**Background**

A chip maker runs its own 300 mm wafer tools and pays for their repairs. It needs a vacuum end effector blade for their transfer robots: the flat hand that takes a wafer from a carrier and sets it down at a station. A dropped or scratched wafer, or a stopped tool, costs far more than the blade, so this is a premium product.

**Goals**

- Hold one wafer (300 x 0.775 mm, 0.128 kg) at up to 1 g upwards or sideways, even where it is warped to a local slope of 1°.
- Find which carrier slots are full before entering.
- Let a technician change the parts that touch the wafer without unbolting the blade, and replace a failed sensor line without scrapping it.
- Let a replacement blade bring the wafer's centre back within 0.2 mm.

**Constraints**

- About 150 a year.
- At most 250 mm long and 0.4 kg. The tips droop at most 0.5 mm under a wafer.
- Carrier: slots at 10 mm pitch, shelves 250 mm apart. Keep 1.5 mm from the wafers above and below on entry, and 40 mm from each shelf.
- Station: raised lift pins stand within a 70 mm circle about the wafer's centre.
- Wrist: a flat face 80 mm wide. From the blade's rear edge and centre line, four 6-32 bolts stand 6.2 mm forward at ±34 and 12.4 mm forward at ±5.25; two 4 mm dowels stand 18.3 mm forward at ±34.2. The wafer's centre is 180.5 mm forward.
- Pitch must adjust by ±0.2° on the wrist and survive retightening of the bolts.
- The robot supplies vacuum 50 kPa below ambient through 3 x 2 mm tube, and has a fibre-optic amplifier with 2.2 mm sockets.
- Static charge must drain from wafer to wrist through 10^5 to 10^11 ohm.
- Clean-room air at room temperature.

# The design

**What the wafer and the carrier ask**

The wafer weighs 0.128 x 9.81 = 1.26 N, or 2.5 N when lifted at 1 g. Sideways at 1 g it pulls with 1.26 N, which its weight alone could hold only with a friction coefficient of 1. So suction has to do the work.

Between two wafers in the carrier there is 10 - 0.775 = 9.2 mm. With 1.5 mm kept free on each side, 6.2 mm is left for blade and pads together. Stress is small, so stiffness, thickness and what must fit inside the plate decide the design.

**A fork around the lift pins**

A closed paddle with a hole cannot slide in around raised pins, so the front must be open. The cutout is 78.5 mm wide with a round root on the wafer's centre, which leaves 4.2 mm around the 70 mm pin circle.

Three pads define a plane; a fourth would rock or leak. An even triangle on a 100 mm radius would support the wafer more widely. But its side pads sit at ±86.6 mm, and with the same margin outside them the blade is 223 mm wide, under 14 mm from each shelf. I therefore put the pads on a 107.5 mm circle: one behind the cutout, 126.75 mm from the rear edge, and one on each prong at ±50.2 and 199.8 mm. The wafer's centre lies 19 mm inside the line through the front pads. The outline is 150 x 222 mm.

**Why the plate is 3.5 mm titanium**

The optical heads are 1.5 mm high and lie above clamps sunk in the underside. Their seats are 2.85 mm deep, so a 3.5 mm plate keeps a 0.65 mm roof and a 3 mm plate would keep 0.15.

Stainless steel would weigh 77 cm³ x 7.9 = 0.61 kg, over the limit. Aluminium is light and stiff enough, but the pads bear and earth themselves in seats cut in the blade. Anodising would insulate those seats, and a plating would wear there. Titanium grade 2 needs no coating: 77 cm³ x 4.51 = 0.35 kg before the grooves.

For droop I take the neck as an 80 x 3.5 mm cantilever, I = 286 mm⁴, E = 105 GPa. The wafer, 161 mm ahead of the flange, lowers the tips by 0.08 mm, and the plate's own 3 N adds about 0.09 mm. The grooves cost some stiffness and the widening plate returns some.

**Pads that follow a warped wafer**

On a 1° slope, a fixed 17 mm rim would stand open by 17 x tan 1° = 0.3 mm at one side and leak. A soft cup would seal but leave the wafer's height undefined. I use hard pads that tilt.

The plate is too thin for a separate socket, so each pad has a ball of radius 3.7 mm resting in a cone of 20° a side, ground directly in the blade. The disc stands 0.2 mm above the plate and can tilt 1.3°. It is 1.8 mm thick, so the wafer lies 2.0 mm above the plate. A 1 mm disc would leave 1.2 mm, and a wafer with a steady slope of 1° drops 1.7 mm behind the rear pad. At the rear pad the wafer's weight turns the rim with 0.33 N x 8.5 mm = 2.8 N mm. Seat friction, at a coefficient of 0.3 and a mean lever of 2.6 mm, resists with 0.33 / sin 20° x 0.3 x 2.6 = 0.8 N mm.

Each dish is 12.5 mm across, so three hold 3 x 123 mm² x 0.05 MPa = 18 N. That is the grip between wafer and pads. The pads are held to the blade by suction over the 7 mm seat circle, 1.9 N each or 5.7 N together, still 4.5 times the wafer's weight.

An O-ring on the stem snaps below a 6.6 mm land and only keeps the pad from falling out. If the vacuum is vented late, a pad is pulled up with 6.1 - 1.9 = 4.2 N; I estimate that a wetted ring holds 10 N, still to be tested. The pads are turned from static-dissipative PEEK.

**Air and light inside a thin plate**

Drilling passages of this length through a 3.5 mm plate is not practical. I mill them open in the underside and close them with lids. Adhesive film could peel, so the lids are 0.5 mm titanium, laser cut and bonded. Each lies dry on a 0.5 mm dam beside its passage, with the epoxy in a trough outside the dam, and ends 0.1 mm under flush.

The air channel is 4 mm wide and 1 mm high under its lid. It runs to the rear pad and forks along the pad circle to both prongs. An M3 port does not fit sensibly in 3.5 mm, so it enters the 5.5 mm flange, 19 mm off centre, between the inner and outer bolts.

To find wafers, a reflective sensor would depend on the shine of each wafer's edge. A beam from tip to tip needs only to be interrupted. It crosses 7 mm behind the tips' ends, and a wafer can reach about 10 mm past it before touching metal.

The 1 mm fibres run near the outer edges, clear of the air channel, with bends of 12 mm radius or more in the blade and 10 mm behind it. A stainless clamp presses each head into its seat through a rubber cord, so screw force never reaches the head. A third clamp nips the 2.2 mm sleeves under the flange.

**Bolted flat, levelled with shims**

Levelling screws that carried the blade would be the obvious adjustment. Set beside their bolts, they stand in two rows only 6.4 mm apart, so 0.01 mm of settling in one row would move the tips by about 0.01 x 213 / 6.4 = 0.3 mm.

The flange is therefore bolted flat on its ground underside. With the bolts slack, four M3 set screws lift the blade while shim foil goes under its front or rear edge; then they are parked 0.25 mm clear of the wrist. The dowel hole and slot are 4.03 mm wide and 4.9 mm deep between chamfers, which lets the blade pitch by 0.03 / 4.9 = 0.35° on its pins.

**Making 150 a year**

At this number no mould or die pays. The blade is milled equally from both sides of 8 mm plate, stress relieved, and ground on its faces and seats. The clamps are laser cut, then countersunk. Heads with fibres, O-rings, cord, screws, barb fitting and tube are bought.

The robot supplies every motion, so the blade has no motor or driven axis. The tube and the two fibre leads leave the rear face side by side.

**Assembly and repair**

1. Bond the channel lid, fit the barb fitting and leak test with the seats plugged.
2. Lay in heads and fibres, clamp them, clamp the sleeves and check the beam.
3. Bond the fibre lids. The fibres stay loose beneath them.
4. Press in the pads with their O-rings wetted, fit the levelling screws and crimp on the tube.

A worn pad is pulled out from above by a hook through its port. A failed fibre draws its successor through the groove. An engraved arc shows where the wafer's rear edge belongs.

**Check against the brief**

- Grip at 1 g: met; 18 N at the wafer and 5.7 N at the seats. Sideways it needs a friction coefficient of only 0.07.
- Slope of 1°: met at the pads, 1.3°. Behind the rear pad the wafer has 2.0 mm of room. One domed evenly to 1° at its edge drops (150² - 54²) / (2 x 8600) = 1.1 mm there. One with a steady slope of 1° drops 96 x tan 1° = 1.7 mm and clears the plate too, but that leaves only 0.3 mm for its own sag: to be tested.
- Finding full slots: to be tested with the robot's amplifier.
- Length and mass: met, 228 of 250 mm over the barb fitting and about 0.35 of 0.4 kg.
- Droop: met by calculation, about 0.17 of 0.5 mm; to be measured.
- Wafers above and below: met for flat wafers, (9.2 - 5.5) / 2 = 1.8 mm, about 1.7 mm after droop. A wafer domed to 1° bulges by 150² / (2 x 8600) = 1.3 mm, and beside it at best (9.2 - 1.3 - 5.5) / 2 = 1.2 mm is left: missed against 1.5 mm. This stays open: blade and pads together must come down from 5.5 to about 4.7 mm, with 0.1 mm allowed for droop, or the buyer must say whether the 1.5 mm also holds beside warped wafers.
- Shelves: met, (250 - 150) / 2 = 50 mm against 40. Lift pins: met, 4.2 mm.
- Wrist, tube and amplifier: met; an 80 mm flange, 3.8 mm holes for the 3.5 mm bolts and a 4.03 mm hole and slot for the dowels, all at the given places, with 3 x 2 mm tube and 2.2 mm sleeves.
- Pitch range: met, 0.35° either way against 0.2°. Holding it after retightening: to be tested.
- Wafer centre after a swap: to be measured. With the smallest h8 pins, play shifts it by up to 0.14 mm either way, so two blades bolted on as they happen to lie can differ by 0.28 mm, which would miss. The fitting instructions therefore require each blade to be pushed straight back until both pins bear, and held there while the bolts are tightened. That leaves at most 4.03 - 3.98 = 0.05 mm of sideways play, and the fore-and-aft offset between hole and slot may then vary by (0.2 - 0.05) x 68.4 / 162 = 0.06 mm from blade to blade before the centre is 0.2 mm out.
- Static drain: the pad grade is 10^6 to 10^9 ohm; each pad is to be measured.
- Clean-room air: not shown; particles from the pads' balls and O-rings, and vapour from the epoxy, must be measured before release.
- Pad change on the robot: possible, to be timed.
- Sensor line: replaceable without scrapping the blade if the new fibre draws through the bends, to be tested. The blade must come off for it, because the sleeve clamp lies under the flange.
- Price: not costed.

Three weak spots stay open. A dry O-ring needs far more force than a wet one, so it must be wetted with alcohol; the pull on a ring that has dried in service is still unknown and has to be measured. The bonded lids make a clogged channel hard to clean; flushing it through the port and the open seats has to be tried. And the cone turns 0.01 mm of diameter error into 0.014 mm of pad height, so the seats need careful grinding.

design.py (build123d, millimetres) builds the pieces and their assembly, and ends with product, the parts list, where each made piece names the folder of its shop programs. Its other words: bodies: what moves as one, the first standing still; joins: how the copies of a body hold; joints: a tree, each at 0 in the pose drawn; holds_by: the pair that keeps a setting, or hand, or load; cables: drawn only; order: each copy with the way it comes from, and how far; show: about six seconds of the product at work; stands: false if it is held, hung or bolted down; mounted: what a wall, door or bench holds; comes_out: pulls right out; tube: a soft hose that may be pinched shut; part_of: the larger machine; carries: the load of its use; yearly: how many are made in a year; spec: the ratings, loads, sizes and flows of such a product; tools: tool points with their payload.

FILE: design.py
"""Vacuum end effector for 300 mm wafers: a fork blade with three tilting suction pads and a mapping beam between its tips.

The origin is the middle of the rear edge, on the underside. The tips point to -y.
"""

import math

from build123d import *


# Plate
LENGTH, WIDTH, PLATE = 222, 150, 3.5
EDGE_BREAK = 0.3  # chamfer on the outline, and lead-in of holes and pockets
TAPER_START, TAPER_END = -28.5, -144.5
NECK_BLEND, SIDE_BLEND = 20, 100
WAFER_Y, WAFER_D = -180.5, 300  # cutout, pads, step and wafer mark share the wafer's centre
CUTOUT = 78.5
SHOULDER_Y, SHOULDER_R = -210.5, 11
TIP_W, TIP_ROOT_R, TIP_CORNER_R = 12, 2.5, 1.5
TIP_FLAT, TIP_BEVEL = 5.5, 3.2
NECK_HOLE_X, NECK_HOLE_Y, NECK_HOLE_D = 35.7, -32.5, 3
NECK_HOLE_AT = [(side * NECK_HOLE_X, NECK_HOLE_Y) for side in (-1, 1)]
TEACH_SLOT_Y, TEACH_SLOT_L, TEACH_SLOT_W = -105.5, 5.5, 3
TEACH_RING_Y, TEACH_RING_D, TEACH_RING_DEEP = -79, 39.5, 0.2
WAFER_MARK_DEEP = 0.12

# Wrist flange, for the host's four 6-32 UNC wrist bolts and two dowels ISO 2338 4 h8; its ground underside is bolted flat on the wrist
FLANGE_W, FLANGE, FLANGE_CORNER_R = 80, 5.5, 2.5
STEP_R, STEP_SIDE_Y = 161, -23.8
STEP_CHAMFER, STEP_ROOT_R = 0.7, 0.5
OUTER_X, INNER_X = 34, 5.25
BOLT_AT = [(side * x, y) for x, y in ((OUTER_X, -6.2), (INNER_X, -12.4)) for side in (-1, 1)]
LEVEL_AT = [(side * x, y) for x, y in ((OUTER_X, -12), (INNER_X, -5.6)) for side in (-1, 1)]
BOLT_HOLE_D, SPOTFACE_D, SPOTFACE_DEEP = 3.8, 6.4, 0.6
DOWEL_X, DOWEL_Y, DOWEL_SLOT_L = 34.2, -18.3, 5.3
DOWEL_D = 4.03  # reamed oversize, so that the blade lifts and can be shimmed by 0.35 degrees on its dowels
M3, M3_PITCH, M3_SINK_D = 3, 0.5, 3.3
LEVEL_SCREW_L, LEVEL_KEY, LEVEL_KEY_DEEP = 3, 1.5, 1.2  # ISO 4026 M3 x 3, deep in its hole
LEVEL_PARK = M3_PITCH / 2  # in service the points stand half a turn clear of the wrist and carry nothing

# Suction pads
PAD_CIRCLE, PAD_ANGLE = 107.5, 21
PAD_AT = [(PAD_CIRCLE / 2 * math.cos(math.radians(a)), WAFER_Y + PAD_CIRCLE / 2 * math.sin(math.radians(a))) for a in (90, 180 + PAD_ANGLE, -PAD_ANGLE)]
PAD_D, PAD_DISC, PAD_GAP, PAD_EDGE = 17, 1.8, 0.2, 0.1  # the rim stands 2 above the plate: a wafer sloping at 1 degree drops 1.7 behind the rear pad
DISH_D, DISH_FLOOR_D, DISH_DEEP = 12.5, 11.5, 0.35
PAD_MOUTH_D, PAD_BORE = 2.9, 2
PAD_TILT = 1.3  # until the disc meets the plate
BALL_R, SEAT_MOUTH_D, SEAT_ANGLE = 3.7, 7.2, 20  # suction pulls the ball into its ground cone, which seals it and earths the pad
LAND_D, LAND_Z = 6.6, 2.55  # the cone leads the O-ring through this land, squeezed 20 % on the way
RING_ROOM_D = 8  # under the land, behind a 45 degree chamfer, the ring lies free at any tilt
ORING_BORE, ORING_CORD = 5, 1  # the ring only keeps the pad in: it catches after 0.25 of lift
GROOVE_Z, GROOVE_W = 1.35, 1.1  # the groove's top ends below the land, and so drives the ring right through
COLLAR_D, COLLAR_H, COLLAR_LEAD = 6.5, 0.5, 0.2  # end of the stem
HOOK_D, HOOK_DEEP = 3.2, 0.6  # counterbore in the foot: a hook through the port pulls a worn pad out by its ledge
SEAT_APEX_Z = PLATE - SEAT_MOUTH_D / 2 / math.tan(math.radians(SEAT_ANGLE))
SEAT_FOOT_Z = SEAT_APEX_Z + LAND_D / 2 / math.tan(math.radians(SEAT_ANGLE))
RING_ROOM_Z = LAND_Z - (RING_ROOM_D - LAND_D) / 2
BALL_Z = SEAT_APEX_Z + BALL_R / math.sin(math.radians(SEAT_ANGLE))
RIM_Z = PLATE + PAD_GAP + PAD_DISC

# Vacuum passage
PORT_X = -19
PORT_Z, PORT_SINK_D, PORT_THREAD, PORT_TAP_DRILL_DEEP = 3.1, 3.1, 4, 5.5  # M3 port in the rear face
PASSAGE_D, PASSAGE_DEEP, RISER_D, RISER_Y = 2.1, 16.5, 2, -16  # drilled way from the port to the channel
CHANNEL_W, CHANNEL_DEEP, CHAMBER_D = 4, 1.6, 9  # channel in the underside, with a chamber under each pad
FEED_TURN_Y, FEED_TURN_R, CHANNEL_BLEND = -100, 30, 1  # the feed passes beside the teaching slot

# Covers: each lies dry on a dam beside its passage, and is bonded in a trough outside the dam.
# A 0.6 bead of epoxy (0.28 mm2) fills the trough; the rest rises into the edge gap and the lead-in (0.13 mm2), away from the passage.
COVER, LEDGE_DEEP = 0.5, 0.6  # cover and wiped seam lie under flush, on the wrist face too
DAM, TROUGH_W, BOND_LINE = 0.5, 1.5, 0.15
GLUE_GAP = 0.15  # the step's wall locates the cover
LEDGE = DAM + TROUGH_W

# Mapping optics and their clamps
TIP_SCREW_X, TIP_SCREW_Y, TIP_SCREW_PITCH = 66.7, -206, 4.5
M16, M16_PITCH = 1.6, 0.35
SCREW_L, SCREW_HEAD_D, SCREW_HEAD_H = 3, 3, 0.96  # DIN 965 M1.6 x 3, heads underneath
RECESS_D, RECESS_W, RECESS_DEEP = 1.6, 0.4, 0.8  # cross recess PH0
CLAMP, CLAMP_HOLE_D, CLAMP_SINK_D = 1.2, 2, 3.6
POCKET_DEEP, CLAMP_PLAY = 1.3, 0.25  # the clamps seat on the floors of pockets in the underside, under flush
SCREW_Z = POCKET_DEEP - CLAMP + (CLAMP_SINK_D - M16) / 2 - SCREW_HEAD_H
HEAD_X, BEAM_Y, BEAM_W = 70.5, -215, 1.5  # the beam crosses 7 behind the tips
HEAD_L, HEAD_W, HEAD_H = 20, 2, 1.5  # side-view fibre head
LENS_D, LENS_T, LENS_BACK = 1, 0.5, 1.5  # its lens, behind the head's nose
HEAD_PLAY, HEAD_SUNK = 0.1, 0.05  # the head lies clear of the clamp's metal
CORD_D, CORD_L = 1, 16  # a rubber cord in the clamp, squeezed 20 %, presses the head into its seat
CORD_GROOVE_W, CORD_GROOVE_DEEP = 1.5, 0.75  # the groove's round ends nip the cord and keep it in
HEAD_CLAMP_X, HEAD_CLAMP_W, HEAD_CLAMP_L, HEAD_CLAMP_R = 68.8, 9, 24, 2
HEAD_SEAT_DEEP = POCKET_DEEP + HEAD_SUNK + HEAD_H
CORD_Z = POCKET_DEEP + (HEAD_SUNK - CORD_GROOVE_DEEP) / 2
HEAD_Y = BEAM_Y - LENS_BACK + HEAD_L / 2
FIBRE_D, FIBRE_GROOVE_W, FIBRE_GROOVE_DEEP = 1, 1.5, 2.7  # each fibre is laid in its own open groove, which is then covered
FIBRE_STEP_W = FIBRE_GROOVE_W + 2 * LEDGE
HEAD_POCKET_Y = TIP_SCREW_Y + HEAD_CLAMP_L / 2 + CLAMP_PLAY
TROUGH_END_Y = HEAD_POCKET_Y + LEDGE  # the epoxy stops short of the clamp's pocket
FIBRE_BEND_R, FIBRE_WRIST_R, FIBRE_CROSS_ANGLE = 30, 12, 55
FIBRE_FAN_Y, FIBRE_CROSS_Y, FIBRE_COVER_Y = -15, -19.5, -24
FIBRE_Z = HEAD_SEAT_DEEP - HEAD_H / 2
LEAD_D, LEAD_PITCH = 2.2, 11  # sleeves, slid over the fibres' ends, fit an amplifier's 2.2 mm sockets
LEAD_X = {side: PORT_X + side * LEAD_PITCH / 2 for side in (-1, 1)}
LEAD_GROOVE_W, LEAD_GROOVE_END = 2.5, -12
LEAD_FLARE_R, LEAD_FLARE_Y = 1.5, 0.2  # the grooves' mouths flare, and run out just behind the rear face
LEAD_GROOVE_DEEP = FIBRE_Z + LEAD_D / 2
LEAD_CLAMP_Y, LEAD_CLAMP_W, LEAD_SCREW_PITCH = -8.5, 4.8, 17.5  # strain relief under the flange
LEAD_THREAD, LEAD_DRILL_DEEP = 3.7, 4.3  # blind holes, from the underside
TIP_SCREW_AT = [(side * TIP_SCREW_X, TIP_SCREW_Y + k * TIP_SCREW_PITCH) for side in (-1, 1) for k in (1, 0, -1)]
LEAD_SCREW_AT = [(PORT_X + side * LEAD_SCREW_PITCH / 2, LEAD_CLAMP_Y) for side in (-1, 1)]

# Fitting and tube
HEX_AF, HEX_H = 4.5, 1.6
STUD_L, FITTING_BORE, BARB_D, BARB_ROOT_D, BARB_L = 3.6, 1.3, 2.3, 2, 4
GASKET_D, GASKET_FREE, GASKET_SET = 4.5, 0.5, 0.4  # squeezed 20 % by a fifth of a turn past contact
SLEEVE_D, SLEEVE_NOSE_R = 4, 0.3
TUBE_D, TUBE_BORE = 3, 2
BARB_Y = GASKET_SET + HEX_H

# How tube and leads lie behind the flange; each bend is a corner and its radius
TUBE_BENDS = [(PORT_X, 7.3, PORT_Z, 10), (-19.8, 14.4, 4.8, 15), (-37.5, 34.2, 0.9, 14), (-69.5, 21.3, 4, 80)]
TUBE_END = (-105, -24, 14)
LEAD_BENDS = {
    -1: [(LEAD_X[-1], -4.5, FIBRE_Z, 12), (LEAD_X[-1], 4.1, 1.1, 10), (-14.5, 16.9, 1.1, 30)],
    1: [(LEAD_X[1], 1.5, FIBRE_Z, 20), (-10, 15.5, 3.2, 25), (-0.5, 25.7, 3.7, 40)],
}
LEAD_END = {-1: (2, 28.5, 1.1), 1: (12, 33.5, 4)}

STANDING = (Align.CENTER, Align.CENTER, Align.MIN)
HANGING = (Align.CENTER, Align.CENTER, Align.MAX)


def corner_at(sketch, x, y):
    """The corners of a symmetric sketch at (x, y) and (-x, y)."""
    return [v for v in sketch.vertices() if math.hypot(abs(v.X) - x, v.Y - y) < 0.01]


def blade_plan():
    side, tip_in = WIDTH / 2, WIDTH / 2 - TIP_W
    corners = [
        (FLANGE_W / 2, 0, FLANGE_CORNER_R),
        (FLANGE_W / 2, TAPER_START, NECK_BLEND),
        (side, TAPER_END, SIDE_BLEND),
        (side, -LENGTH, TIP_CORNER_R),
        (side - TIP_FLAT, -LENGTH, TIP_CORNER_R),
        (tip_in, TIP_BEVEL - LENGTH, TIP_CORNER_R),
        (tip_in, SHOULDER_Y, TIP_ROOT_R),
        (CUTOUT / 2, SHOULDER_Y, SHOULDER_R),
    ]
    half = [(x, y) for x, y, _ in corners] + [(CUTOUT / 2, WAFER_Y)]
    with BuildSketch(mode=Mode.PRIVATE) as plan:
        Polygon(*[(-x, y) for x, y in half], *half[::-1], align=None)
        with Locations((0, WAFER_Y)):
            Circle(CUTOUT / 2, mode=Mode.SUBTRACT)
        for x, y, radius in corners:
            fillet(corner_at(plan, x, y), radius)
    return plan.sketch


def channel_plan(margin=0):
    """The vacuum channel, wider by margin all round: a feed to the rear pad, and an arc from there to both prong pads."""
    rear, left, right = PAD_AT
    with BuildLine(mode=Mode.PRIVATE) as feed:
        FilletPolyline((PORT_X, RISER_Y), (PORT_X, FEED_TURN_Y), rear, radius=FEED_TURN_R)
    with BuildLine(mode=Mode.PRIVATE) as fork:
        ThreePointArc(left, rear, right)
    with BuildSketch(mode=Mode.PRIVATE) as plan:
        SlotArc(feed.wire(), CHANNEL_W + 2 * margin)
        SlotArc(fork.wire(), CHANNEL_W + 2 * margin)
        with Locations(*PAD_AT):
            Circle(CHAMBER_D / 2 + margin)
        if margin:
            edges = plan.wire().order_edges()
            corners = [b @ 0 for a, b in zip(edges, edges[1:] + edges[:1]) if (a % 1).get_angle(b % 0) > 1]
            fillet([v for v in plan.vertices() if any((v.center() - c).length < 0.01 for c in corners)], CHANNEL_BLEND + LEDGE - margin)
    return plan.sketch


def fibre_way(side):
    """A fibre's centre line from its sleeve to its head. Both follow the taper; the right one first crosses the neck."""
    taper = (WIDTH - FLANGE_W) / 2 / (TAPER_START - TAPER_END)
    start, fan_x = LEAD_X[side], -LEAD_X[-1]
    bends = [(start, FIBRE_FAN_Y, FIBRE_WRIST_R)]
    if side > 0:
        cross = math.tan(math.radians(FIBRE_CROSS_ANGLE))
        run = (fan_x + taper * (FIBRE_FAN_Y - FIBRE_CROSS_Y) - start) / (cross - taper)
        bends = [(start, FIBRE_CROSS_Y, FIBRE_WRIST_R), (start + cross * run, FIBRE_CROSS_Y - run, FIBRE_BEND_R)]
    bends.append((side * HEAD_X, FIBRE_FAN_Y - (HEAD_X - fan_x) / taper, FIBRE_BEND_R))
    with BuildLine(mode=Mode.PRIVATE) as way:
        FilletPolyline((start, LEAD_GROOVE_END), *[bend[:2] for bend in bends], (side * HEAD_X, HEAD_Y + HEAD_L / 2), radius=[bend[2] for bend in bends])
    return way.wire()


def param_at_y(way, y):
    return way.param_at_point(way.intersect(Plane.XZ.offset(-y))[0].center())


def fibre_step_plan(side, margin=0):
    """The step for a fibre's cover, wider by margin all round; it begins ahead of the flange."""
    way = fibre_way(side)
    with BuildSketch(mode=Mode.PRIVATE) as plan:
        SlotArc(way.trim(param_at_y(way, FIBRE_COVER_Y), 1), FIBRE_STEP_W + 2 * margin)
    return plan.sketch


def fibre_trough_ways(side):
    """The centre lines of the glue troughs on either hand of a fibre's groove."""
    way = fibre_way(side)
    way = way.trim(param_at_y(way, FIBRE_COVER_Y), param_at_y(way, TROUGH_END_Y))
    return [way.offset_2d((FIBRE_STEP_W - TROUGH_W) / 2, side=hand, closed=False) for hand in (Side.LEFT, Side.RIGHT)]


def head_clamp_plan(margin=0):
    with BuildSketch(mode=Mode.PRIVATE) as plan:
        RectangleRounded(HEAD_CLAMP_W + 2 * margin, HEAD_CLAMP_L + 2 * margin, HEAD_CLAMP_R + margin)
    return plan.sketch


def lead_clamp_plan(margin=0):
    with BuildSketch(mode=Mode.PRIVATE) as plan:
        SlotCenterToCenter(LEAD_SCREW_PITCH, LEAD_CLAMP_W + 2 * margin)
    return plan.sketch


def step_section(plane, wall, reach):
    """What is cut away ahead of the flange: the step's wall stands at wall, and the cut runs on to reach."""
    with BuildSketch(plane, mode=Mode.PRIVATE) as section:
        Polygon((reach, PLATE), (wall, PLATE), (wall, FLANGE - STEP_CHAMFER), (wall + 2 * STEP_CHAMFER, FLANGE + STEP_CHAMFER), (reach, FLANGE + STEP_CHAMFER), align=None)
        fillet(section.vertices().group_by(Axis.Y)[0].sort_by(Axis.X)[-1], STEP_ROOT_R)
    return section.sketch


def engrave_circle(y, diameter, deep):
    """A 90 degree V line in the top of the plate."""
    r = diameter / 2
    with BuildSketch(Plane.XZ.offset(-y), mode=Mode.PRIVATE) as vee:
        Polygon((r, PLATE - deep), (r + 2 * deep, PLATE + deep), (r - 2 * deep, PLATE + deep), align=None)
    revolve(vee.sketch, Axis((0, y, 0), (0, 0, 1)), mode=Mode.SUBTRACT)


def break_hole(places, diameter, z, up=True):
    """The lead-in chamfer of holes whose mouths lie at height z."""
    with Locations(*[Location((x, y, z), (0 if up else 180, 0, 0)) for x, y in places]):
        Cone(diameter / 2 - EDGE_BREAK, diameter / 2 + EDGE_BREAK, 2 * EDGE_BREAK, align=HANGING, mode=Mode.SUBTRACT)


def slot_plan(x, y, length, width, turn=0):
    with BuildSketch(mode=Mode.PRIVATE) as plan:
        with Locations((x, y)):
            SlotOverall(length, width, rotation=turn)
    return plan.sketch


def dowel_slot_plan():
    return slot_plan(-DOWEL_X, DOWEL_Y, DOWEL_SLOT_L, DOWEL_D)


def teach_slot_plan():
    return slot_plan(0, TEACH_SLOT_Y, TEACH_SLOT_L, TEACH_SLOT_W, 90)


def head_seat_plan(side):
    return slot_plan(side * HEAD_X, HEAD_Y, HEAD_L + HEAD_W + 2 * HEAD_PLAY, HEAD_W + HEAD_PLAY, 90)


def lead_groove_plan(side):
    with BuildSketch(mode=Mode.PRIVATE) as plan:
        with Locations((0, LEAD_FLARE_Y)):
            Rectangle(LEAD_GROOVE_W, LEAD_FLARE_Y - LEAD_GROOVE_END, align=(Align.CENTER, Align.MAX))
            Rectangle(LEAD_GROOVE_W + 3 * LEAD_FLARE_R, LEAD_GROOVE_W, align=(Align.CENTER, Align.MIN))
        with Locations((0, LEAD_GROOVE_END)):
            Circle(LEAD_GROOVE_W / 2)
        fillet(corner_at(plan, LEAD_GROOVE_W / 2, LEAD_FLARE_Y), LEAD_FLARE_R)
    return Pos(LEAD_X[side], 0) * plan.sketch


def cut_slot(plan, top):
    """A through slot, chamfered at both mouths."""
    extrude(plan, top, mode=Mode.SUBTRACT)
    extrude(Pos(0, 0, top - EDGE_BREAK) * plan, EDGE_BREAK, taper=-45, mode=Mode.SUBTRACT)
    extrude(Pos(0, 0, EDGE_BREAK) * plan, -EDGE_BREAK, taper=-45, mode=Mode.SUBTRACT)


def cut_clamp_pocket(plan, x, y):
    """A clamp's pocket in the underside, with its lead-in."""
    extrude(Pos(x, y) * plan(CLAMP_PLAY), POCKET_DEEP, mode=Mode.SUBTRACT)
    extrude(Pos(x, y) * plan(CLAMP_PLAY + EDGE_BREAK), EDGE_BREAK, taper=45, mode=Mode.SUBTRACT)


def cut_cover_step(plan, mouth):
    """A cover's step in the underside, with its lead-in."""
    extrude(plan, LEDGE_DEEP, mode=Mode.SUBTRACT)
    extrude(mouth, EDGE_BREAK, taper=45, mode=Mode.SUBTRACT)


def make_blade():
    # Titanium plate, milled on both sides, stress relieved and ground flat within 0.05; the flange is part of it.
    with BuildPart() as flange:
        with BuildSketch(Plane.XY.offset(EDGE_BREAK)) as plan:
            Rectangle(FLANGE_W, 2 * STEP_CHAMFER - STEP_SIDE_Y, align=(Align.CENTER, Align.MAX))
            fillet(plan.vertices().group_by(Axis.Y)[-1], FLANGE_CORNER_R)
        extrude(amount=FLANGE - EDGE_BREAK)
        chamfer(flange.edges().group_by(Axis.Z)[-1].sort_by(Axis.Y)[1:], EDGE_BREAK)
        revolve(step_section(Plane.XZ.offset(-WAFER_Y), STEP_R, WAFER_D / 2), Axis((0, WAFER_Y, 0), (0, 0, 1)), mode=Mode.SUBTRACT)
        extrude(step_section(Plane.YZ, STEP_SIDE_Y, TAPER_START), FLANGE_W, both=True, mode=Mode.SUBTRACT)

    with BuildPart() as blade:
        extrude(blade_plan(), PLATE)
        chamfer(blade.edges().group_by(Axis.Z)[0] + blade.edges().group_by(Axis.Z)[-1], EDGE_BREAK)
        add(flange.part)  # the plate's chamfer stops just short of the step, where a cutter has no room

        # Wrist: bolt holes, levelling threads, dowel hole and dowel slot
        with Locations(*[(x, y, FLANGE) for x, y in BOLT_AT]):
            CounterBoreHole(BOLT_HOLE_D / 2, SPOTFACE_D / 2, SPOTFACE_DEEP)
        break_hole(BOLT_AT, BOLT_HOLE_D, FLANGE - SPOTFACE_DEEP)
        with Locations(*[(x, y, FLANGE) for x, y in LEVEL_AT]):
            CounterSinkHole(M3 / 2, M3_SINK_D / 2, counter_sink_angle=90)
        with Locations((DOWEL_X, DOWEL_Y)):
            Hole(DOWEL_D / 2)
        break_hole([(DOWEL_X, DOWEL_Y)], DOWEL_D, FLANGE)
        break_hole([(DOWEL_X, DOWEL_Y)], DOWEL_D, 0, up=False)
        cut_slot(dowel_slot_plan(), FLANGE)

        # Teaching aids: neck holes, centre slot, ring, and the mark of the wafer's rear edge
        with Locations(*NECK_HOLE_AT):
            Hole(NECK_HOLE_D / 2)
        break_hole(NECK_HOLE_AT, NECK_HOLE_D, PLATE)
        cut_slot(teach_slot_plan(), PLATE)
        engrave_circle(TEACH_RING_Y, TEACH_RING_D, TEACH_RING_DEEP)
        engrave_circle(WAFER_Y, WAFER_D, WAFER_MARK_DEEP)

        # Vacuum channel, with the step and the glue trough for its cover
        cut_cover_step(channel_plan(LEDGE), channel_plan(LEDGE + EDGE_BREAK))
        extrude(channel_plan(LEDGE) - channel_plan(DAM), LEDGE_DEEP + BOND_LINE, mode=Mode.SUBTRACT)
        extrude(channel_plan(), CHANNEL_DEEP, mode=Mode.SUBTRACT)

        # Pad seats: room for the O-ring, chamfer, retaining land and cone
        with Locations(*PAD_AT):
            Cylinder(RING_ROOM_D / 2, RING_ROOM_Z, align=STANDING, mode=Mode.SUBTRACT)
        with Locations(*[(x, y, RING_ROOM_Z) for x, y in PAD_AT]):
            Cone(RING_ROOM_D / 2, LAND_D / 2, LAND_Z - RING_ROOM_Z, align=STANDING, mode=Mode.SUBTRACT)
        with Locations(*[(x, y, PLATE) for x, y in PAD_AT]):
            CounterSinkHole(LAND_D / 2, SEAT_MOUTH_D / 2, counter_sink_angle=2 * SEAT_ANGLE)

        # Port, passage and riser
        with Locations(Location((PORT_X, 0, PORT_Z), (-90, 0, 0))):
            CounterSinkHole(M3 / 2, PORT_SINK_D / 2, PORT_THREAD, counter_sink_angle=90)
            Hole((M3 - M3_PITCH) / 2, PORT_TAP_DRILL_DEEP)
            Hole(PASSAGE_D / 2, PASSAGE_DEEP)
        with Locations((PORT_X, RISER_Y)):
            Cylinder(RISER_D / 2, PORT_Z, align=STANDING, mode=Mode.SUBTRACT)

        # Fibre ways with their cover steps and glue troughs, head seats, beam windows and clamp pockets
        for side in (-1, 1):
            way = fibre_way(side)
            cut_cover_step(fibre_step_plan(side), fibre_step_plan(side, EDGE_BREAK))
            troughs = fibre_trough_ways(side)
            with BuildSketch():
                for trough in troughs:
                    SlotArc(trough, TROUGH_W)
            extrude(amount=LEDGE_DEEP + BOND_LINE, mode=Mode.SUBTRACT)
            cut_clamp_pocket(head_clamp_plan, side * HEAD_CLAMP_X, TIP_SCREW_Y)
            with BuildSketch():
                SlotArc(way, FIBRE_GROOVE_W)
            extrude(amount=FIBRE_GROOVE_DEEP, mode=Mode.SUBTRACT)
            extrude(head_seat_plan(side), HEAD_SEAT_DEEP, mode=Mode.SUBTRACT)
            with BuildSketch():
                with Locations((side * (HEAD_X - TIP_W / 2), BEAM_Y)):
                    Rectangle(TIP_W, BEAM_W)
            extrude(amount=HEAD_SEAT_DEEP, mode=Mode.SUBTRACT)
            extrude(lead_groove_plan(side), LEAD_GROOVE_DEEP, mode=Mode.SUBTRACT)
        cut_clamp_pocket(lead_clamp_plan, PORT_X, LEAD_CLAMP_Y)

        # Threads for the clamps: through in the prongs, blind in the flange
        with Locations(*TIP_SCREW_AT):
            Hole(M16 / 2)
        break_hole(TIP_SCREW_AT, M16, PLATE)
        with Locations(*LEAD_SCREW_AT):
            Cylinder(M16 / 2, LEAD_THREAD, align=STANDING, mode=Mode.SUBTRACT)
            Cylinder((M16 - M16_PITCH) / 2, LEAD_DRILL_DEEP, align=STANDING, mode=Mode.SUBTRACT)
    return blade.part


def make_channel_cover():
    # Closes the vacuum channel from below
    with BuildPart() as cover:
        extrude(channel_plan(LEDGE - GLUE_GAP), COVER)
    return cover.part


def fibre_cover(side):
    # Closes a fibre groove from the flange to the head clamp
    with BuildPart() as cover:
        extrude(fibre_step_plan(side, -GLUE_GAP), COVER)
        split(bisect_by=Plane.XZ.offset(-HEAD_POCKET_Y - GLUE_GAP), keep=Keep.BOTTOM)
    return cover.part


def make_left_fibre_cover():
    return fibre_cover(-1)


def make_right_fibre_cover():
    return fibre_cover(1)


def ball_radius_at(z):
    return math.sqrt(BALL_R**2 - (BALL_Z - z) ** 2)


def make_suction_pad():
    # Drawn at the heights at which it sits in the blade
    under, groove_top, foot = PLATE + PAD_GAP, GROOVE_Z + GROOVE_W, GROOVE_Z - COLLAR_H
    floor = RIM_Z - DISH_DEEP
    ball_top, ball_foot = (ball_radius_at(under), under), (ball_radius_at(groove_top), groove_top)
    with BuildPart() as pad:
        with BuildSketch(Plane.XZ):
            with BuildLine():
                Polyline(
                    ball_top,
                    (PAD_D / 2, under),
                    (PAD_D / 2, RIM_Z - PAD_EDGE),
                    (PAD_D / 2 - PAD_EDGE, RIM_Z),
                    (DISH_D / 2, RIM_Z),
                    (DISH_FLOOR_D / 2, floor),
                    (PAD_MOUTH_D / 2, floor),
                    (PAD_BORE / 2, floor - (PAD_MOUTH_D - PAD_BORE) / 2),
                    (PAD_BORE / 2, foot + HOOK_DEEP),
                    (HOOK_D / 2, foot + HOOK_DEEP),
                    (HOOK_D / 2, foot),
                    (COLLAR_D / 2 - COLLAR_LEAD, foot),
                    (COLLAR_D / 2, foot + COLLAR_LEAD),
                    (COLLAR_D / 2, GROOVE_Z),
                    (ORING_BORE / 2, GROOVE_Z),
                    (ORING_BORE / 2, groove_top),
                    ball_foot,
                )
                RadiusArc(ball_foot, ball_top, -BALL_R)
            make_face()
        revolve(axis=Axis.Z)
    return pad.part


def clamp_plate(plan, holes):
    with BuildPart() as clamp:
        extrude(plan, CLAMP)
        with Locations(*[(x, y, CLAMP) for x, y in holes]):
            CounterSinkHole(CLAMP_HOLE_D / 2, CLAMP_SINK_D / 2, counter_sink_angle=90)
    return clamp.part


HEAD_CLAMP_HOLES = [(TIP_SCREW_X - HEAD_CLAMP_X, k * TIP_SCREW_PITCH) for k in (-1, 0, 1)]
LEAD_CLAMP_HOLES = [(side * LEAD_SCREW_PITCH / 2, 0) for side in (-1, 1)]
CORD_GROOVE_X = HEAD_X - HEAD_CLAMP_X


def make_head_clamp():
    # One piece serves both prongs; the groove for the cord lies under the fibre head
    with BuildPart() as clamp:
        add(clamp_plate(head_clamp_plan(), HEAD_CLAMP_HOLES))
        extrude(slot_plan(CORD_GROOVE_X, 0, CORD_L, CORD_GROOVE_W, 90), CORD_GROOVE_DEEP, mode=Mode.SUBTRACT)
    return clamp.part


def make_lead_clamp():
    # Bridges both sleeves and nips them by 0.3 in their grooves
    return clamp_plate(lead_clamp_plan(), LEAD_CLAMP_HOLES)


def make_head_cord():
    with BuildPart() as cord:
        Cylinder(CORD_D / 2, CORD_L, rotation=(90, 0, 0))
    return cord.part


def make_fibre_head():
    # Lies along y and looks toward +x; the fibre leaves its rear end
    with BuildPart() as head:
        Box(HEAD_W, HEAD_L, HEAD_H)
        with Locations(Location((HEAD_W / 2, LENS_BACK - HEAD_L / 2, 0), (0, 90, 0))):
            Hole(LENS_D / 2, LENS_T)
    return head.part


def make_head_lens():
    # Part of the fibre head, drawn where it sits in it
    with BuildPart() as lens:
        with Locations(Location((HEAD_W / 2, LENS_BACK - HEAD_L / 2, 0), (0, 90, 0))):
            Cylinder(LENS_D / 2, LENS_T, align=HANGING)
    return lens.part


def make_oring():
    with BuildPart() as ring:
        Torus((ORING_BORE + ORING_CORD) / 2, ORING_CORD / 2)
    return ring.part


def make_clamp_screw():
    rim = SCREW_HEAD_H - (SCREW_HEAD_D - M16) / 2
    point = 0.6 * M16_PITCH
    with BuildPart() as screw:
        with BuildSketch(Plane.XZ):
            Polygon((0, 0), (0, -SCREW_L), (M16 / 2 - point, -SCREW_L), (M16 / 2, point - SCREW_L), (M16 / 2, -SCREW_HEAD_H), (SCREW_HEAD_D / 2, -rim), (SCREW_HEAD_D / 2, 0), align=None)
        revolve(axis=Axis.Z)
        for plane in (Plane.XZ, Plane.YZ):
            with BuildSketch(plane):
                Polygon((-RECESS_D / 2, 0), (-RECESS_W / 2, -RECESS_DEEP), (RECESS_W / 2, -RECESS_DEEP), (RECESS_D / 2, 0), align=None)
            extrude(amount=RECESS_W / 2, both=True, mode=Mode.SUBTRACT)
    return screw.part


def make_levelling_screw():
    with BuildPart() as screw:
        Cylinder(M3 / 2, LEVEL_SCREW_L, align=HANGING)
        chamfer(screw.edges().filter_by(GeomType.CIRCLE), 0.7 * M3_PITCH)
        with BuildSketch():
            RegularPolygon(LEVEL_KEY / 2, 6, major_radius=False)
        extrude(amount=-LEVEL_KEY_DEEP, mode=Mode.SUBTRACT)
    return screw.part


def make_fitting():
    # The hexagon's bearing face is z = 0; the stud points to -z.
    with BuildPart() as fitting:
        with BuildSketch():
            RegularPolygon(HEX_AF / 2, 6, major_radius=False)
        extrude(amount=HEX_H)
        Cylinder(M3 / 2, STUD_L, align=HANGING)
        chamfer(fitting.edges().group_by(Axis.Z)[0], 0.6 * M3_PITCH)
        with Locations((0, 0, HEX_H)):
            Cylinder(BARB_ROOT_D / 2, BARB_L / 2, align=STANDING)
        with Locations((0, 0, HEX_H + BARB_L / 2)):
            Cone(BARB_D / 2, 0.9 * BARB_ROOT_D / 2, BARB_L / 2, align=STANDING)
        Hole(FITTING_BORE / 2)
    return fitting.part


def make_gasket():
    with BuildPart() as gasket:
        Cylinder(GASKET_D / 2, GASKET_FREE)
        Hole(M3 / 2)
    return gasket.part


def make_sleeve():
    # Crimped over the tube and the barb
    with BuildPart() as sleeve:
        Cylinder(SLEEVE_D / 2, BARB_L, align=STANDING)
        fillet(sleeve.edges().group_by(Axis.Z)[-1], SLEEVE_NOSE_R)
        Hole(TUBE_D / 2)
    return sleeve.part


def bent_way(start, bends, end):
    """Straights from start to end, joined by arcs."""
    points = [Vector(start), *(Vector(bend[:3]) for bend in bends), Vector(end)]
    with BuildLine(mode=Mode.PRIVATE) as way:
        at = points[0]
        for before, corner, after, bend in zip(points, points[1:], points[2:], bends):
            way_in, way_out = (corner - before).normalized(), (after - corner).normalized()
            leg = bend[3] * math.tan(math.radians(way_in.get_angle(way_out)) / 2)
            Line(at, corner - way_in * leg)
            at = corner + way_out * leg
            TangentArc(corner - way_in * leg, at, tangent=way_in)
        Line(at, points[-1])
    return way.wire()


def make_tube():
    start = (PORT_X, BARB_Y, PORT_Z)
    way = bent_way(start, TUBE_BENDS, TUBE_END)
    with BuildPart() as tube:
        with BuildSketch(Plane(start, z_dir=(0, 1, 0))):
            Circle(TUBE_D / 2)
            Circle(TUBE_BORE / 2, mode=Mode.SUBTRACT)
        sweep(path=way)
    return tube.part


def on_port(y):
    """A place on the port's axis, with z pointing out of the rear face."""
    return Location((PORT_X, y, PORT_Z), (-90, 0, 0))


def cable(way, diameter):
    count = int(way.length // 3)
    return {"d": diameter, "finish": "black plastic", "through": [["blade", list(way @ (k / count)), list(way % (k / count))] for k in range(count + 1)]}


def fibre(side):
    """The thin fibre in its groove, from the sleeve to the head."""
    return cable(Pos(0, 0, FIBRE_Z) * fibre_way(side), FIBRE_D)


def lead(side):
    """The sleeved end of a fibre: under the lead clamp, out of the rear face and across to the right."""
    return cable(bent_way((LEAD_X[side], LEAD_GROOVE_END, FIBRE_Z), LEAD_BENDS[side], LEAD_END[side]), LEAD_D)


if __name__ == "__main__":
    pad, oring = make_suction_pad(), make_oring()
    head, lens, cord, head_clamp = make_fibre_head(), make_head_lens(), make_head_cord(), make_head_clamp()
    clamp_screw, levelling_screw = make_clamp_screw(), make_levelling_screw()
    head_places = [Location((-HEAD_X, HEAD_Y, FIBRE_Z)), Location((HEAD_X, HEAD_Y, FIBRE_Z), (0, 180, 0))]
    cover_place = Pos(0, 0, LEDGE_DEEP - COVER)
    assembly = Compound(children=[
        make_blade(),  # Blade-1
        cover_place * make_channel_cover(),  # Channel cover-1
        cover_place * make_left_fibre_cover(),  # Left fibre cover-1
        cover_place * make_right_fibre_cover(),  # Right fibre cover-1
        *[Pos(x, y) * pad for x, y in PAD_AT],  # Suction pad
        *[Pos(x, y, GROOVE_Z + ORING_CORD / 2) * oring for x, y in PAD_AT],  # Pad O-ring
        *[place * head for place in head_places],  # Fibre head
        *[place * lens for place in head_places],  # Head lens
        *[Pos(side * HEAD_X, TIP_SCREW_Y, CORD_Z) * cord for side in (-1, 1)],  # Head cord
        Location((-HEAD_CLAMP_X, TIP_SCREW_Y, POCKET_DEEP), (0, 180, 0)) * head_clamp,  # Head clamp-1
        Location((HEAD_CLAMP_X, TIP_SCREW_Y, POCKET_DEEP), (180, 0, 0)) * head_clamp,  # Head clamp-2
        Location((PORT_X, LEAD_CLAMP_Y, POCKET_DEEP), (180, 0, 0)) * make_lead_clamp(),  # Lead clamp-1
        *[Location((x, y, SCREW_Z), (180, 0, 0)) * clamp_screw for x, y in TIP_SCREW_AT + LEAD_SCREW_AT],  # Clamp screw
        *[Pos(x, y, LEVEL_PARK + LEVEL_SCREW_L) * levelling_screw for x, y in LEVEL_AT],  # Levelling screw
        on_port(GASKET_SET / 2) * make_gasket(),  # Fitting gasket-1
        on_port(GASKET_SET) * make_fitting(),  # Barb fitting-1
        on_port(BARB_Y) * make_sleeve(),  # Tube sleeve-1
        make_tube(),  # Vacuum tube-1
    ])


def copies(name, first, last):
    return [f"{name}-{k}" for k in range(first, last + 1)]


PADS = ["rear pad", "left pad", "right pad"]
LEVELLERS = ["left outer leveller", "right outer leveller", "left inner leveller", "right inner leveller"]
TITANIUM = {"material": "titanium grade 2", "finish": "#bdb8ab titanium"}
STAINLESS = {"material": "stainless steel 304", "finish": "stainless steel"}
PAD_GRADE = "static-dissipative, carbon-filled, 1e6 to 1e9 ohm"
TUBE_MOUTH = list(Vector(TUBE_END) + (Vector(TUBE_BENDS[-1][:3]) - TUBE_END).normalized())
MAPPING_HEAD = "side-view through-beam mapping head 1.5 x 2 x 20, with 1 mm bend-tolerant plastic optical fibre and 2.2 mm sleeve"
SUPPLY_BAR, WAFER_KG = -0.5, 0.128
TOUCH_TURN = 360 * LEVEL_PARK / M3_PITCH
BELOW, ABOVE, BEHIND = [0, 0, -1], [0, 0, 1], [0, 1, 0]

product = {
    "name": "Wafer handling end effector blade",
    "yearly": 150,
    "part_of": "300 mm wafer transfer robot",
    "stands": False,
    "mounted": ["Blade-1"],
    "pieces": {
        "Blade": {"folder": "blade", **TITANIUM},
        "Channel cover": {"folder": "channel_cover", **TITANIUM},
        "Left fibre cover": {"folder": "left_fibre_cover", **TITANIUM},
        "Right fibre cover": {"folder": "right_fibre_cover", **TITANIUM},
        # The pads are turned from static-dissipative PEEK rod and drain the wafer through their balls into the earthed blade.
        "Suction pad": {"folder": "suction_pad", "material": "PEEK ESD", "grade": PAD_GRADE, "finish": "#2b2d2e plastic"},
        "Head clamp": {"folder": "head_clamp", **STAINLESS},
        "Lead clamp": {"folder": "lead_clamp", **STAINLESS},
        "Pad O-ring": {"bought": f"ORING {ORING_BORE}x{ORING_CORD}", "material": "rubber FKM", "finish": "black rubber"},
        "Fibre head": {"bought": MAPPING_HEAD, **STAINLESS, "grams": 0.5},
        "Head lens": {"bought": MAPPING_HEAD, "material": "glass", "finish": "clear", "grams": 0.001},
        "Head cord": {"bought": "round rubber cord 1 mm, 70 Shore A, cut to 16", "material": "rubber FKM", "finish": "black rubber", "grams": 0.02},
        "Clamp screw": {"bought": "countersunk screw DIN 965 M1.6 x 3, cross recess, A2, with locking patch", **STAINLESS, "grams": 0.06,
                        "threads": [{"male": True, "d": M16, "pitch": M16_PITCH, "from": [0, 0, -SCREW_HEAD_H], "to": [0, 0, -SCREW_L]}]},
        "Levelling screw": {"bought": "set screw ISO 4026 M3 x 3, hexagon socket, A2, with locking patch", **STAINLESS, "grams": 0.1,
                            "threads": [{"male": True, "d": M3, "pitch": M3_PITCH, "from": [0, 0, 0], "to": [0, 0, -LEVEL_SCREW_L]}]},
        "Fitting gasket": {"bought": "flat gasket for M3 fittings 3 x 4.5 x 0.5", "material": "rubber FKM", "finish": "grey rubber", "grams": 0.01},
        "Barb fitting": {"bought": "miniature barb fitting M3, for tube 3 x 2, stainless, with locking thread sealant", **STAINLESS, "grams": 0.4,
                         "threads": [{"male": True, "d": M3, "pitch": M3_PITCH, "from": [0, 0, 0], "to": [0, 0, -STUD_L]}]},
        "Tube sleeve": {"bought": "crimp ferrule for 3 mm tube, stainless", **STAINLESS, "grams": 0.15},
        "Vacuum tube": {"bought": "polyurethane vacuum tube 3 x 2", "material": "TPU", "finish": "#eeeee0 plastic", "tube": TUBE_D, "grams": 0.6},
    },
    "bodies": {
        "blade": ["Blade-1"],
        **{name: [f"Suction pad-{k}", f"Pad O-ring-{k}"] for k, name in enumerate(PADS, 1)},
        **{name: [f"Levelling screw-{k}"] for k, name in enumerate(LEVELLERS, 1)},
    },
    "joins": [
        ["Channel cover-1", "Blade-1", "glue"],
        ["Left fibre cover-1", "Blade-1", "glue"],
        ["Right fibre cover-1", "Blade-1", "glue"],
        ["Vacuum tube-1", "Barb fitting-1", "press"],
        ["Tube sleeve-1", "Vacuum tube-1", "crimp"],
    ],
    # The blade has no driven axis: lift, turn and reach belong to the host robot.
    # The wafer tilts each pad on its ball, at most until the disc meets the plate. No rubber touches the blade meanwhile:
    # the wafer gives 2.8 N mm at the rear pad's rim and 3.9 at a front one, against 0.8 and 1.1 of friction in the seat.
    # The level is set by shims, and the wrist bolts' load passes through the flange's face, never through the levelling screws.
    # With the bolts slack, the screws lift the 3 N blade evenly so that shim foil slides under the flange's front or rear edge
    # (0.01 of foil moves the tips by 0.05 to 0.2). They are parked again before the bolts are tightened;
    # 10 % more or less bolt load then moves the tips by 0.01 at most.
    # A levelling screw has no stop, and off the host it can be run right through; its range here ends two turns proud
    "joints": [
        *[{"name": name, "type": "ball", "on": "blade", "moves": name, "at": [x, y, BALL_Z], "axis": ABOVE, "range": [-PAD_TILT, PAD_TILT], "holds_by": "load"}
          for name, (x, y) in zip(PADS, PAD_AT)],
        *[{"name": name, "type": "screw", "on": "blade", "moves": name, "at": [x, y, 0], "axis": BELOW, "pitch": M3_PITCH, "range": [-360 * (FLANGE - LEVEL_PARK) / M3_PITCH, TOUCH_TURN + 720], "comes_out": True}
          for name, (x, y) in zip(LEVELLERS, LEVEL_AT)],
    ],
    "tools": [{"on": "Blade-1", "at": [0, WAFER_Y, RIM_Z], "payload_kg": WAFER_KG}],
    "carries": [{"on": copies("Suction pad", 1, 3), "newtons": 2 * 9.81 * WAFER_KG}],  # a wafer, lifted at 1 g
    # No current flows in the blade. The 24 V fibre amplifier, valve, pressure switch and stop circuit are the host's.
    # Light: amplifier, left lead and fibre, left head, across the tips, right head, right fibre and lead, amplifier.
    # Vacuum, -50 kPa: pads, channel, riser, passage, fitting, tube. Three dishes of 12.5 hold 18 N; a wafer weighs 1.3 N.
    # Suction seats each ball with 1.9 N. A late vent lifts a pad with 4.2 N at most, and its O-ring, 75 Shore A, holds 10 N wet and more dry.
    "cables": [fibre(-1), fibre(1), lead(-1), lead(1)],
    "order": [
        {"put": ["Blade-1"]},
        # Each cover is carried flat on a vacuum plate, and cures under a flat weight once its seam is wiped under flush.
        {"put": ["Channel cover-1"], "from": BELOW, "travel": 10},
        {"put": ["Fitting gasket-1"], "from": BEHIND, "travel": 10},
        {"put": ["Barb fitting-1"], "from": BEHIND, "travel": 10},
        # The seats are plugged, and the channel is leak tested: it may lose 1 kPa in 10 s.
        # Each head is laid in its seat, and its fibre in the open groove.
        *[step for k in (1, 2) for step in (
            {"put": [f"Fibre head-{k}", f"Head lens-{k}"], "from": BELOW, "travel": 10},
            {"group": f"clamp {k}", "steps": [{"put": [f"Head clamp-{k}"]}, {"put": [f"Head cord-{k}"], "from": ABOVE, "travel": 5}]},
            {"put": [f"@clamp {k}"], "from": BELOW, "travel": 10})],
        {"put": copies("Clamp screw", 1, 6), "from": BELOW, "travel": 10},
        {"put": ["Lead clamp-1"], "from": BELOW, "travel": 10},  # after the sleeves are slid onto the fibres
        {"put": copies("Clamp screw", 7, 8), "from": BELOW, "travel": 10},
        # The beam is checked before the grooves are closed. The fibres stay loose, so an old one can draw a new one in.
        {"put": ["Left fibre cover-1", "Right fibre cover-1"], "from": BELOW, "travel": 10},
        # Each O-ring is wetted with alcohol, and its pad snaps home with about 15 N.
        *[step for k, name in enumerate(PADS, 1) for step in (
            {"group": name, "steps": [{"put": [f"Suction pad-{k}"]}, {"put": [f"Pad O-ring-{k}"], "from": BELOW, "travel": 5}]},
            {"put": [f"@{name}"], "from": ABOVE, "travel": 10})],
        {"put": copies("Levelling screw", 1, 4), "from": ABOVE, "travel": 10},
        {"group": "line", "steps": [{"put": ["Vacuum tube-1"]}, {"put": ["Tube sleeve-1"], "from": [0, -1, 0], "travel": 6}]},
        {"put": ["@line"], "from": BEHIND, "travel": 10},
    ],
    "show": [
        {"move": dict.fromkeys(LEVELLERS, TOUCH_TURN + 180), "seconds": 0.8},
        {"move": dict.fromkeys(LEVELLERS, 0), "seconds": 0.7},
        {"move": {f"{name}.tilt": way * PAD_TILT for name, way in zip(PADS, (1, -1, -1))}, "seconds": 0.8},
        {"move": {f"{name}.tilt": way * PAD_TILT for name, way in zip(PADS, (-1, 1, 1))}, "seconds": 1},
        {"move": {**{f"{name}.tilt": 0 for name in PADS}, "left pad.lean": PAD_TILT, "right pad.lean": -PAD_TILT}, "seconds": 0.8},
        {"move": {"left pad.lean": -PAD_TILT, "right pad.lean": PAD_TILT}, "seconds": 1},
        {"move": {"left pad.lean": 0, "right pad.lean": 0}, "seconds": 0.9},
    ],
    "spec": {
        "grams": 350,
        "flows": [{"of": "air", "bar": SUPPLY_BAR, "in": [x, y, PLATE], "out": TUBE_MOUTH, "bore": 1} for x, y in PAD_AT],
    },
}
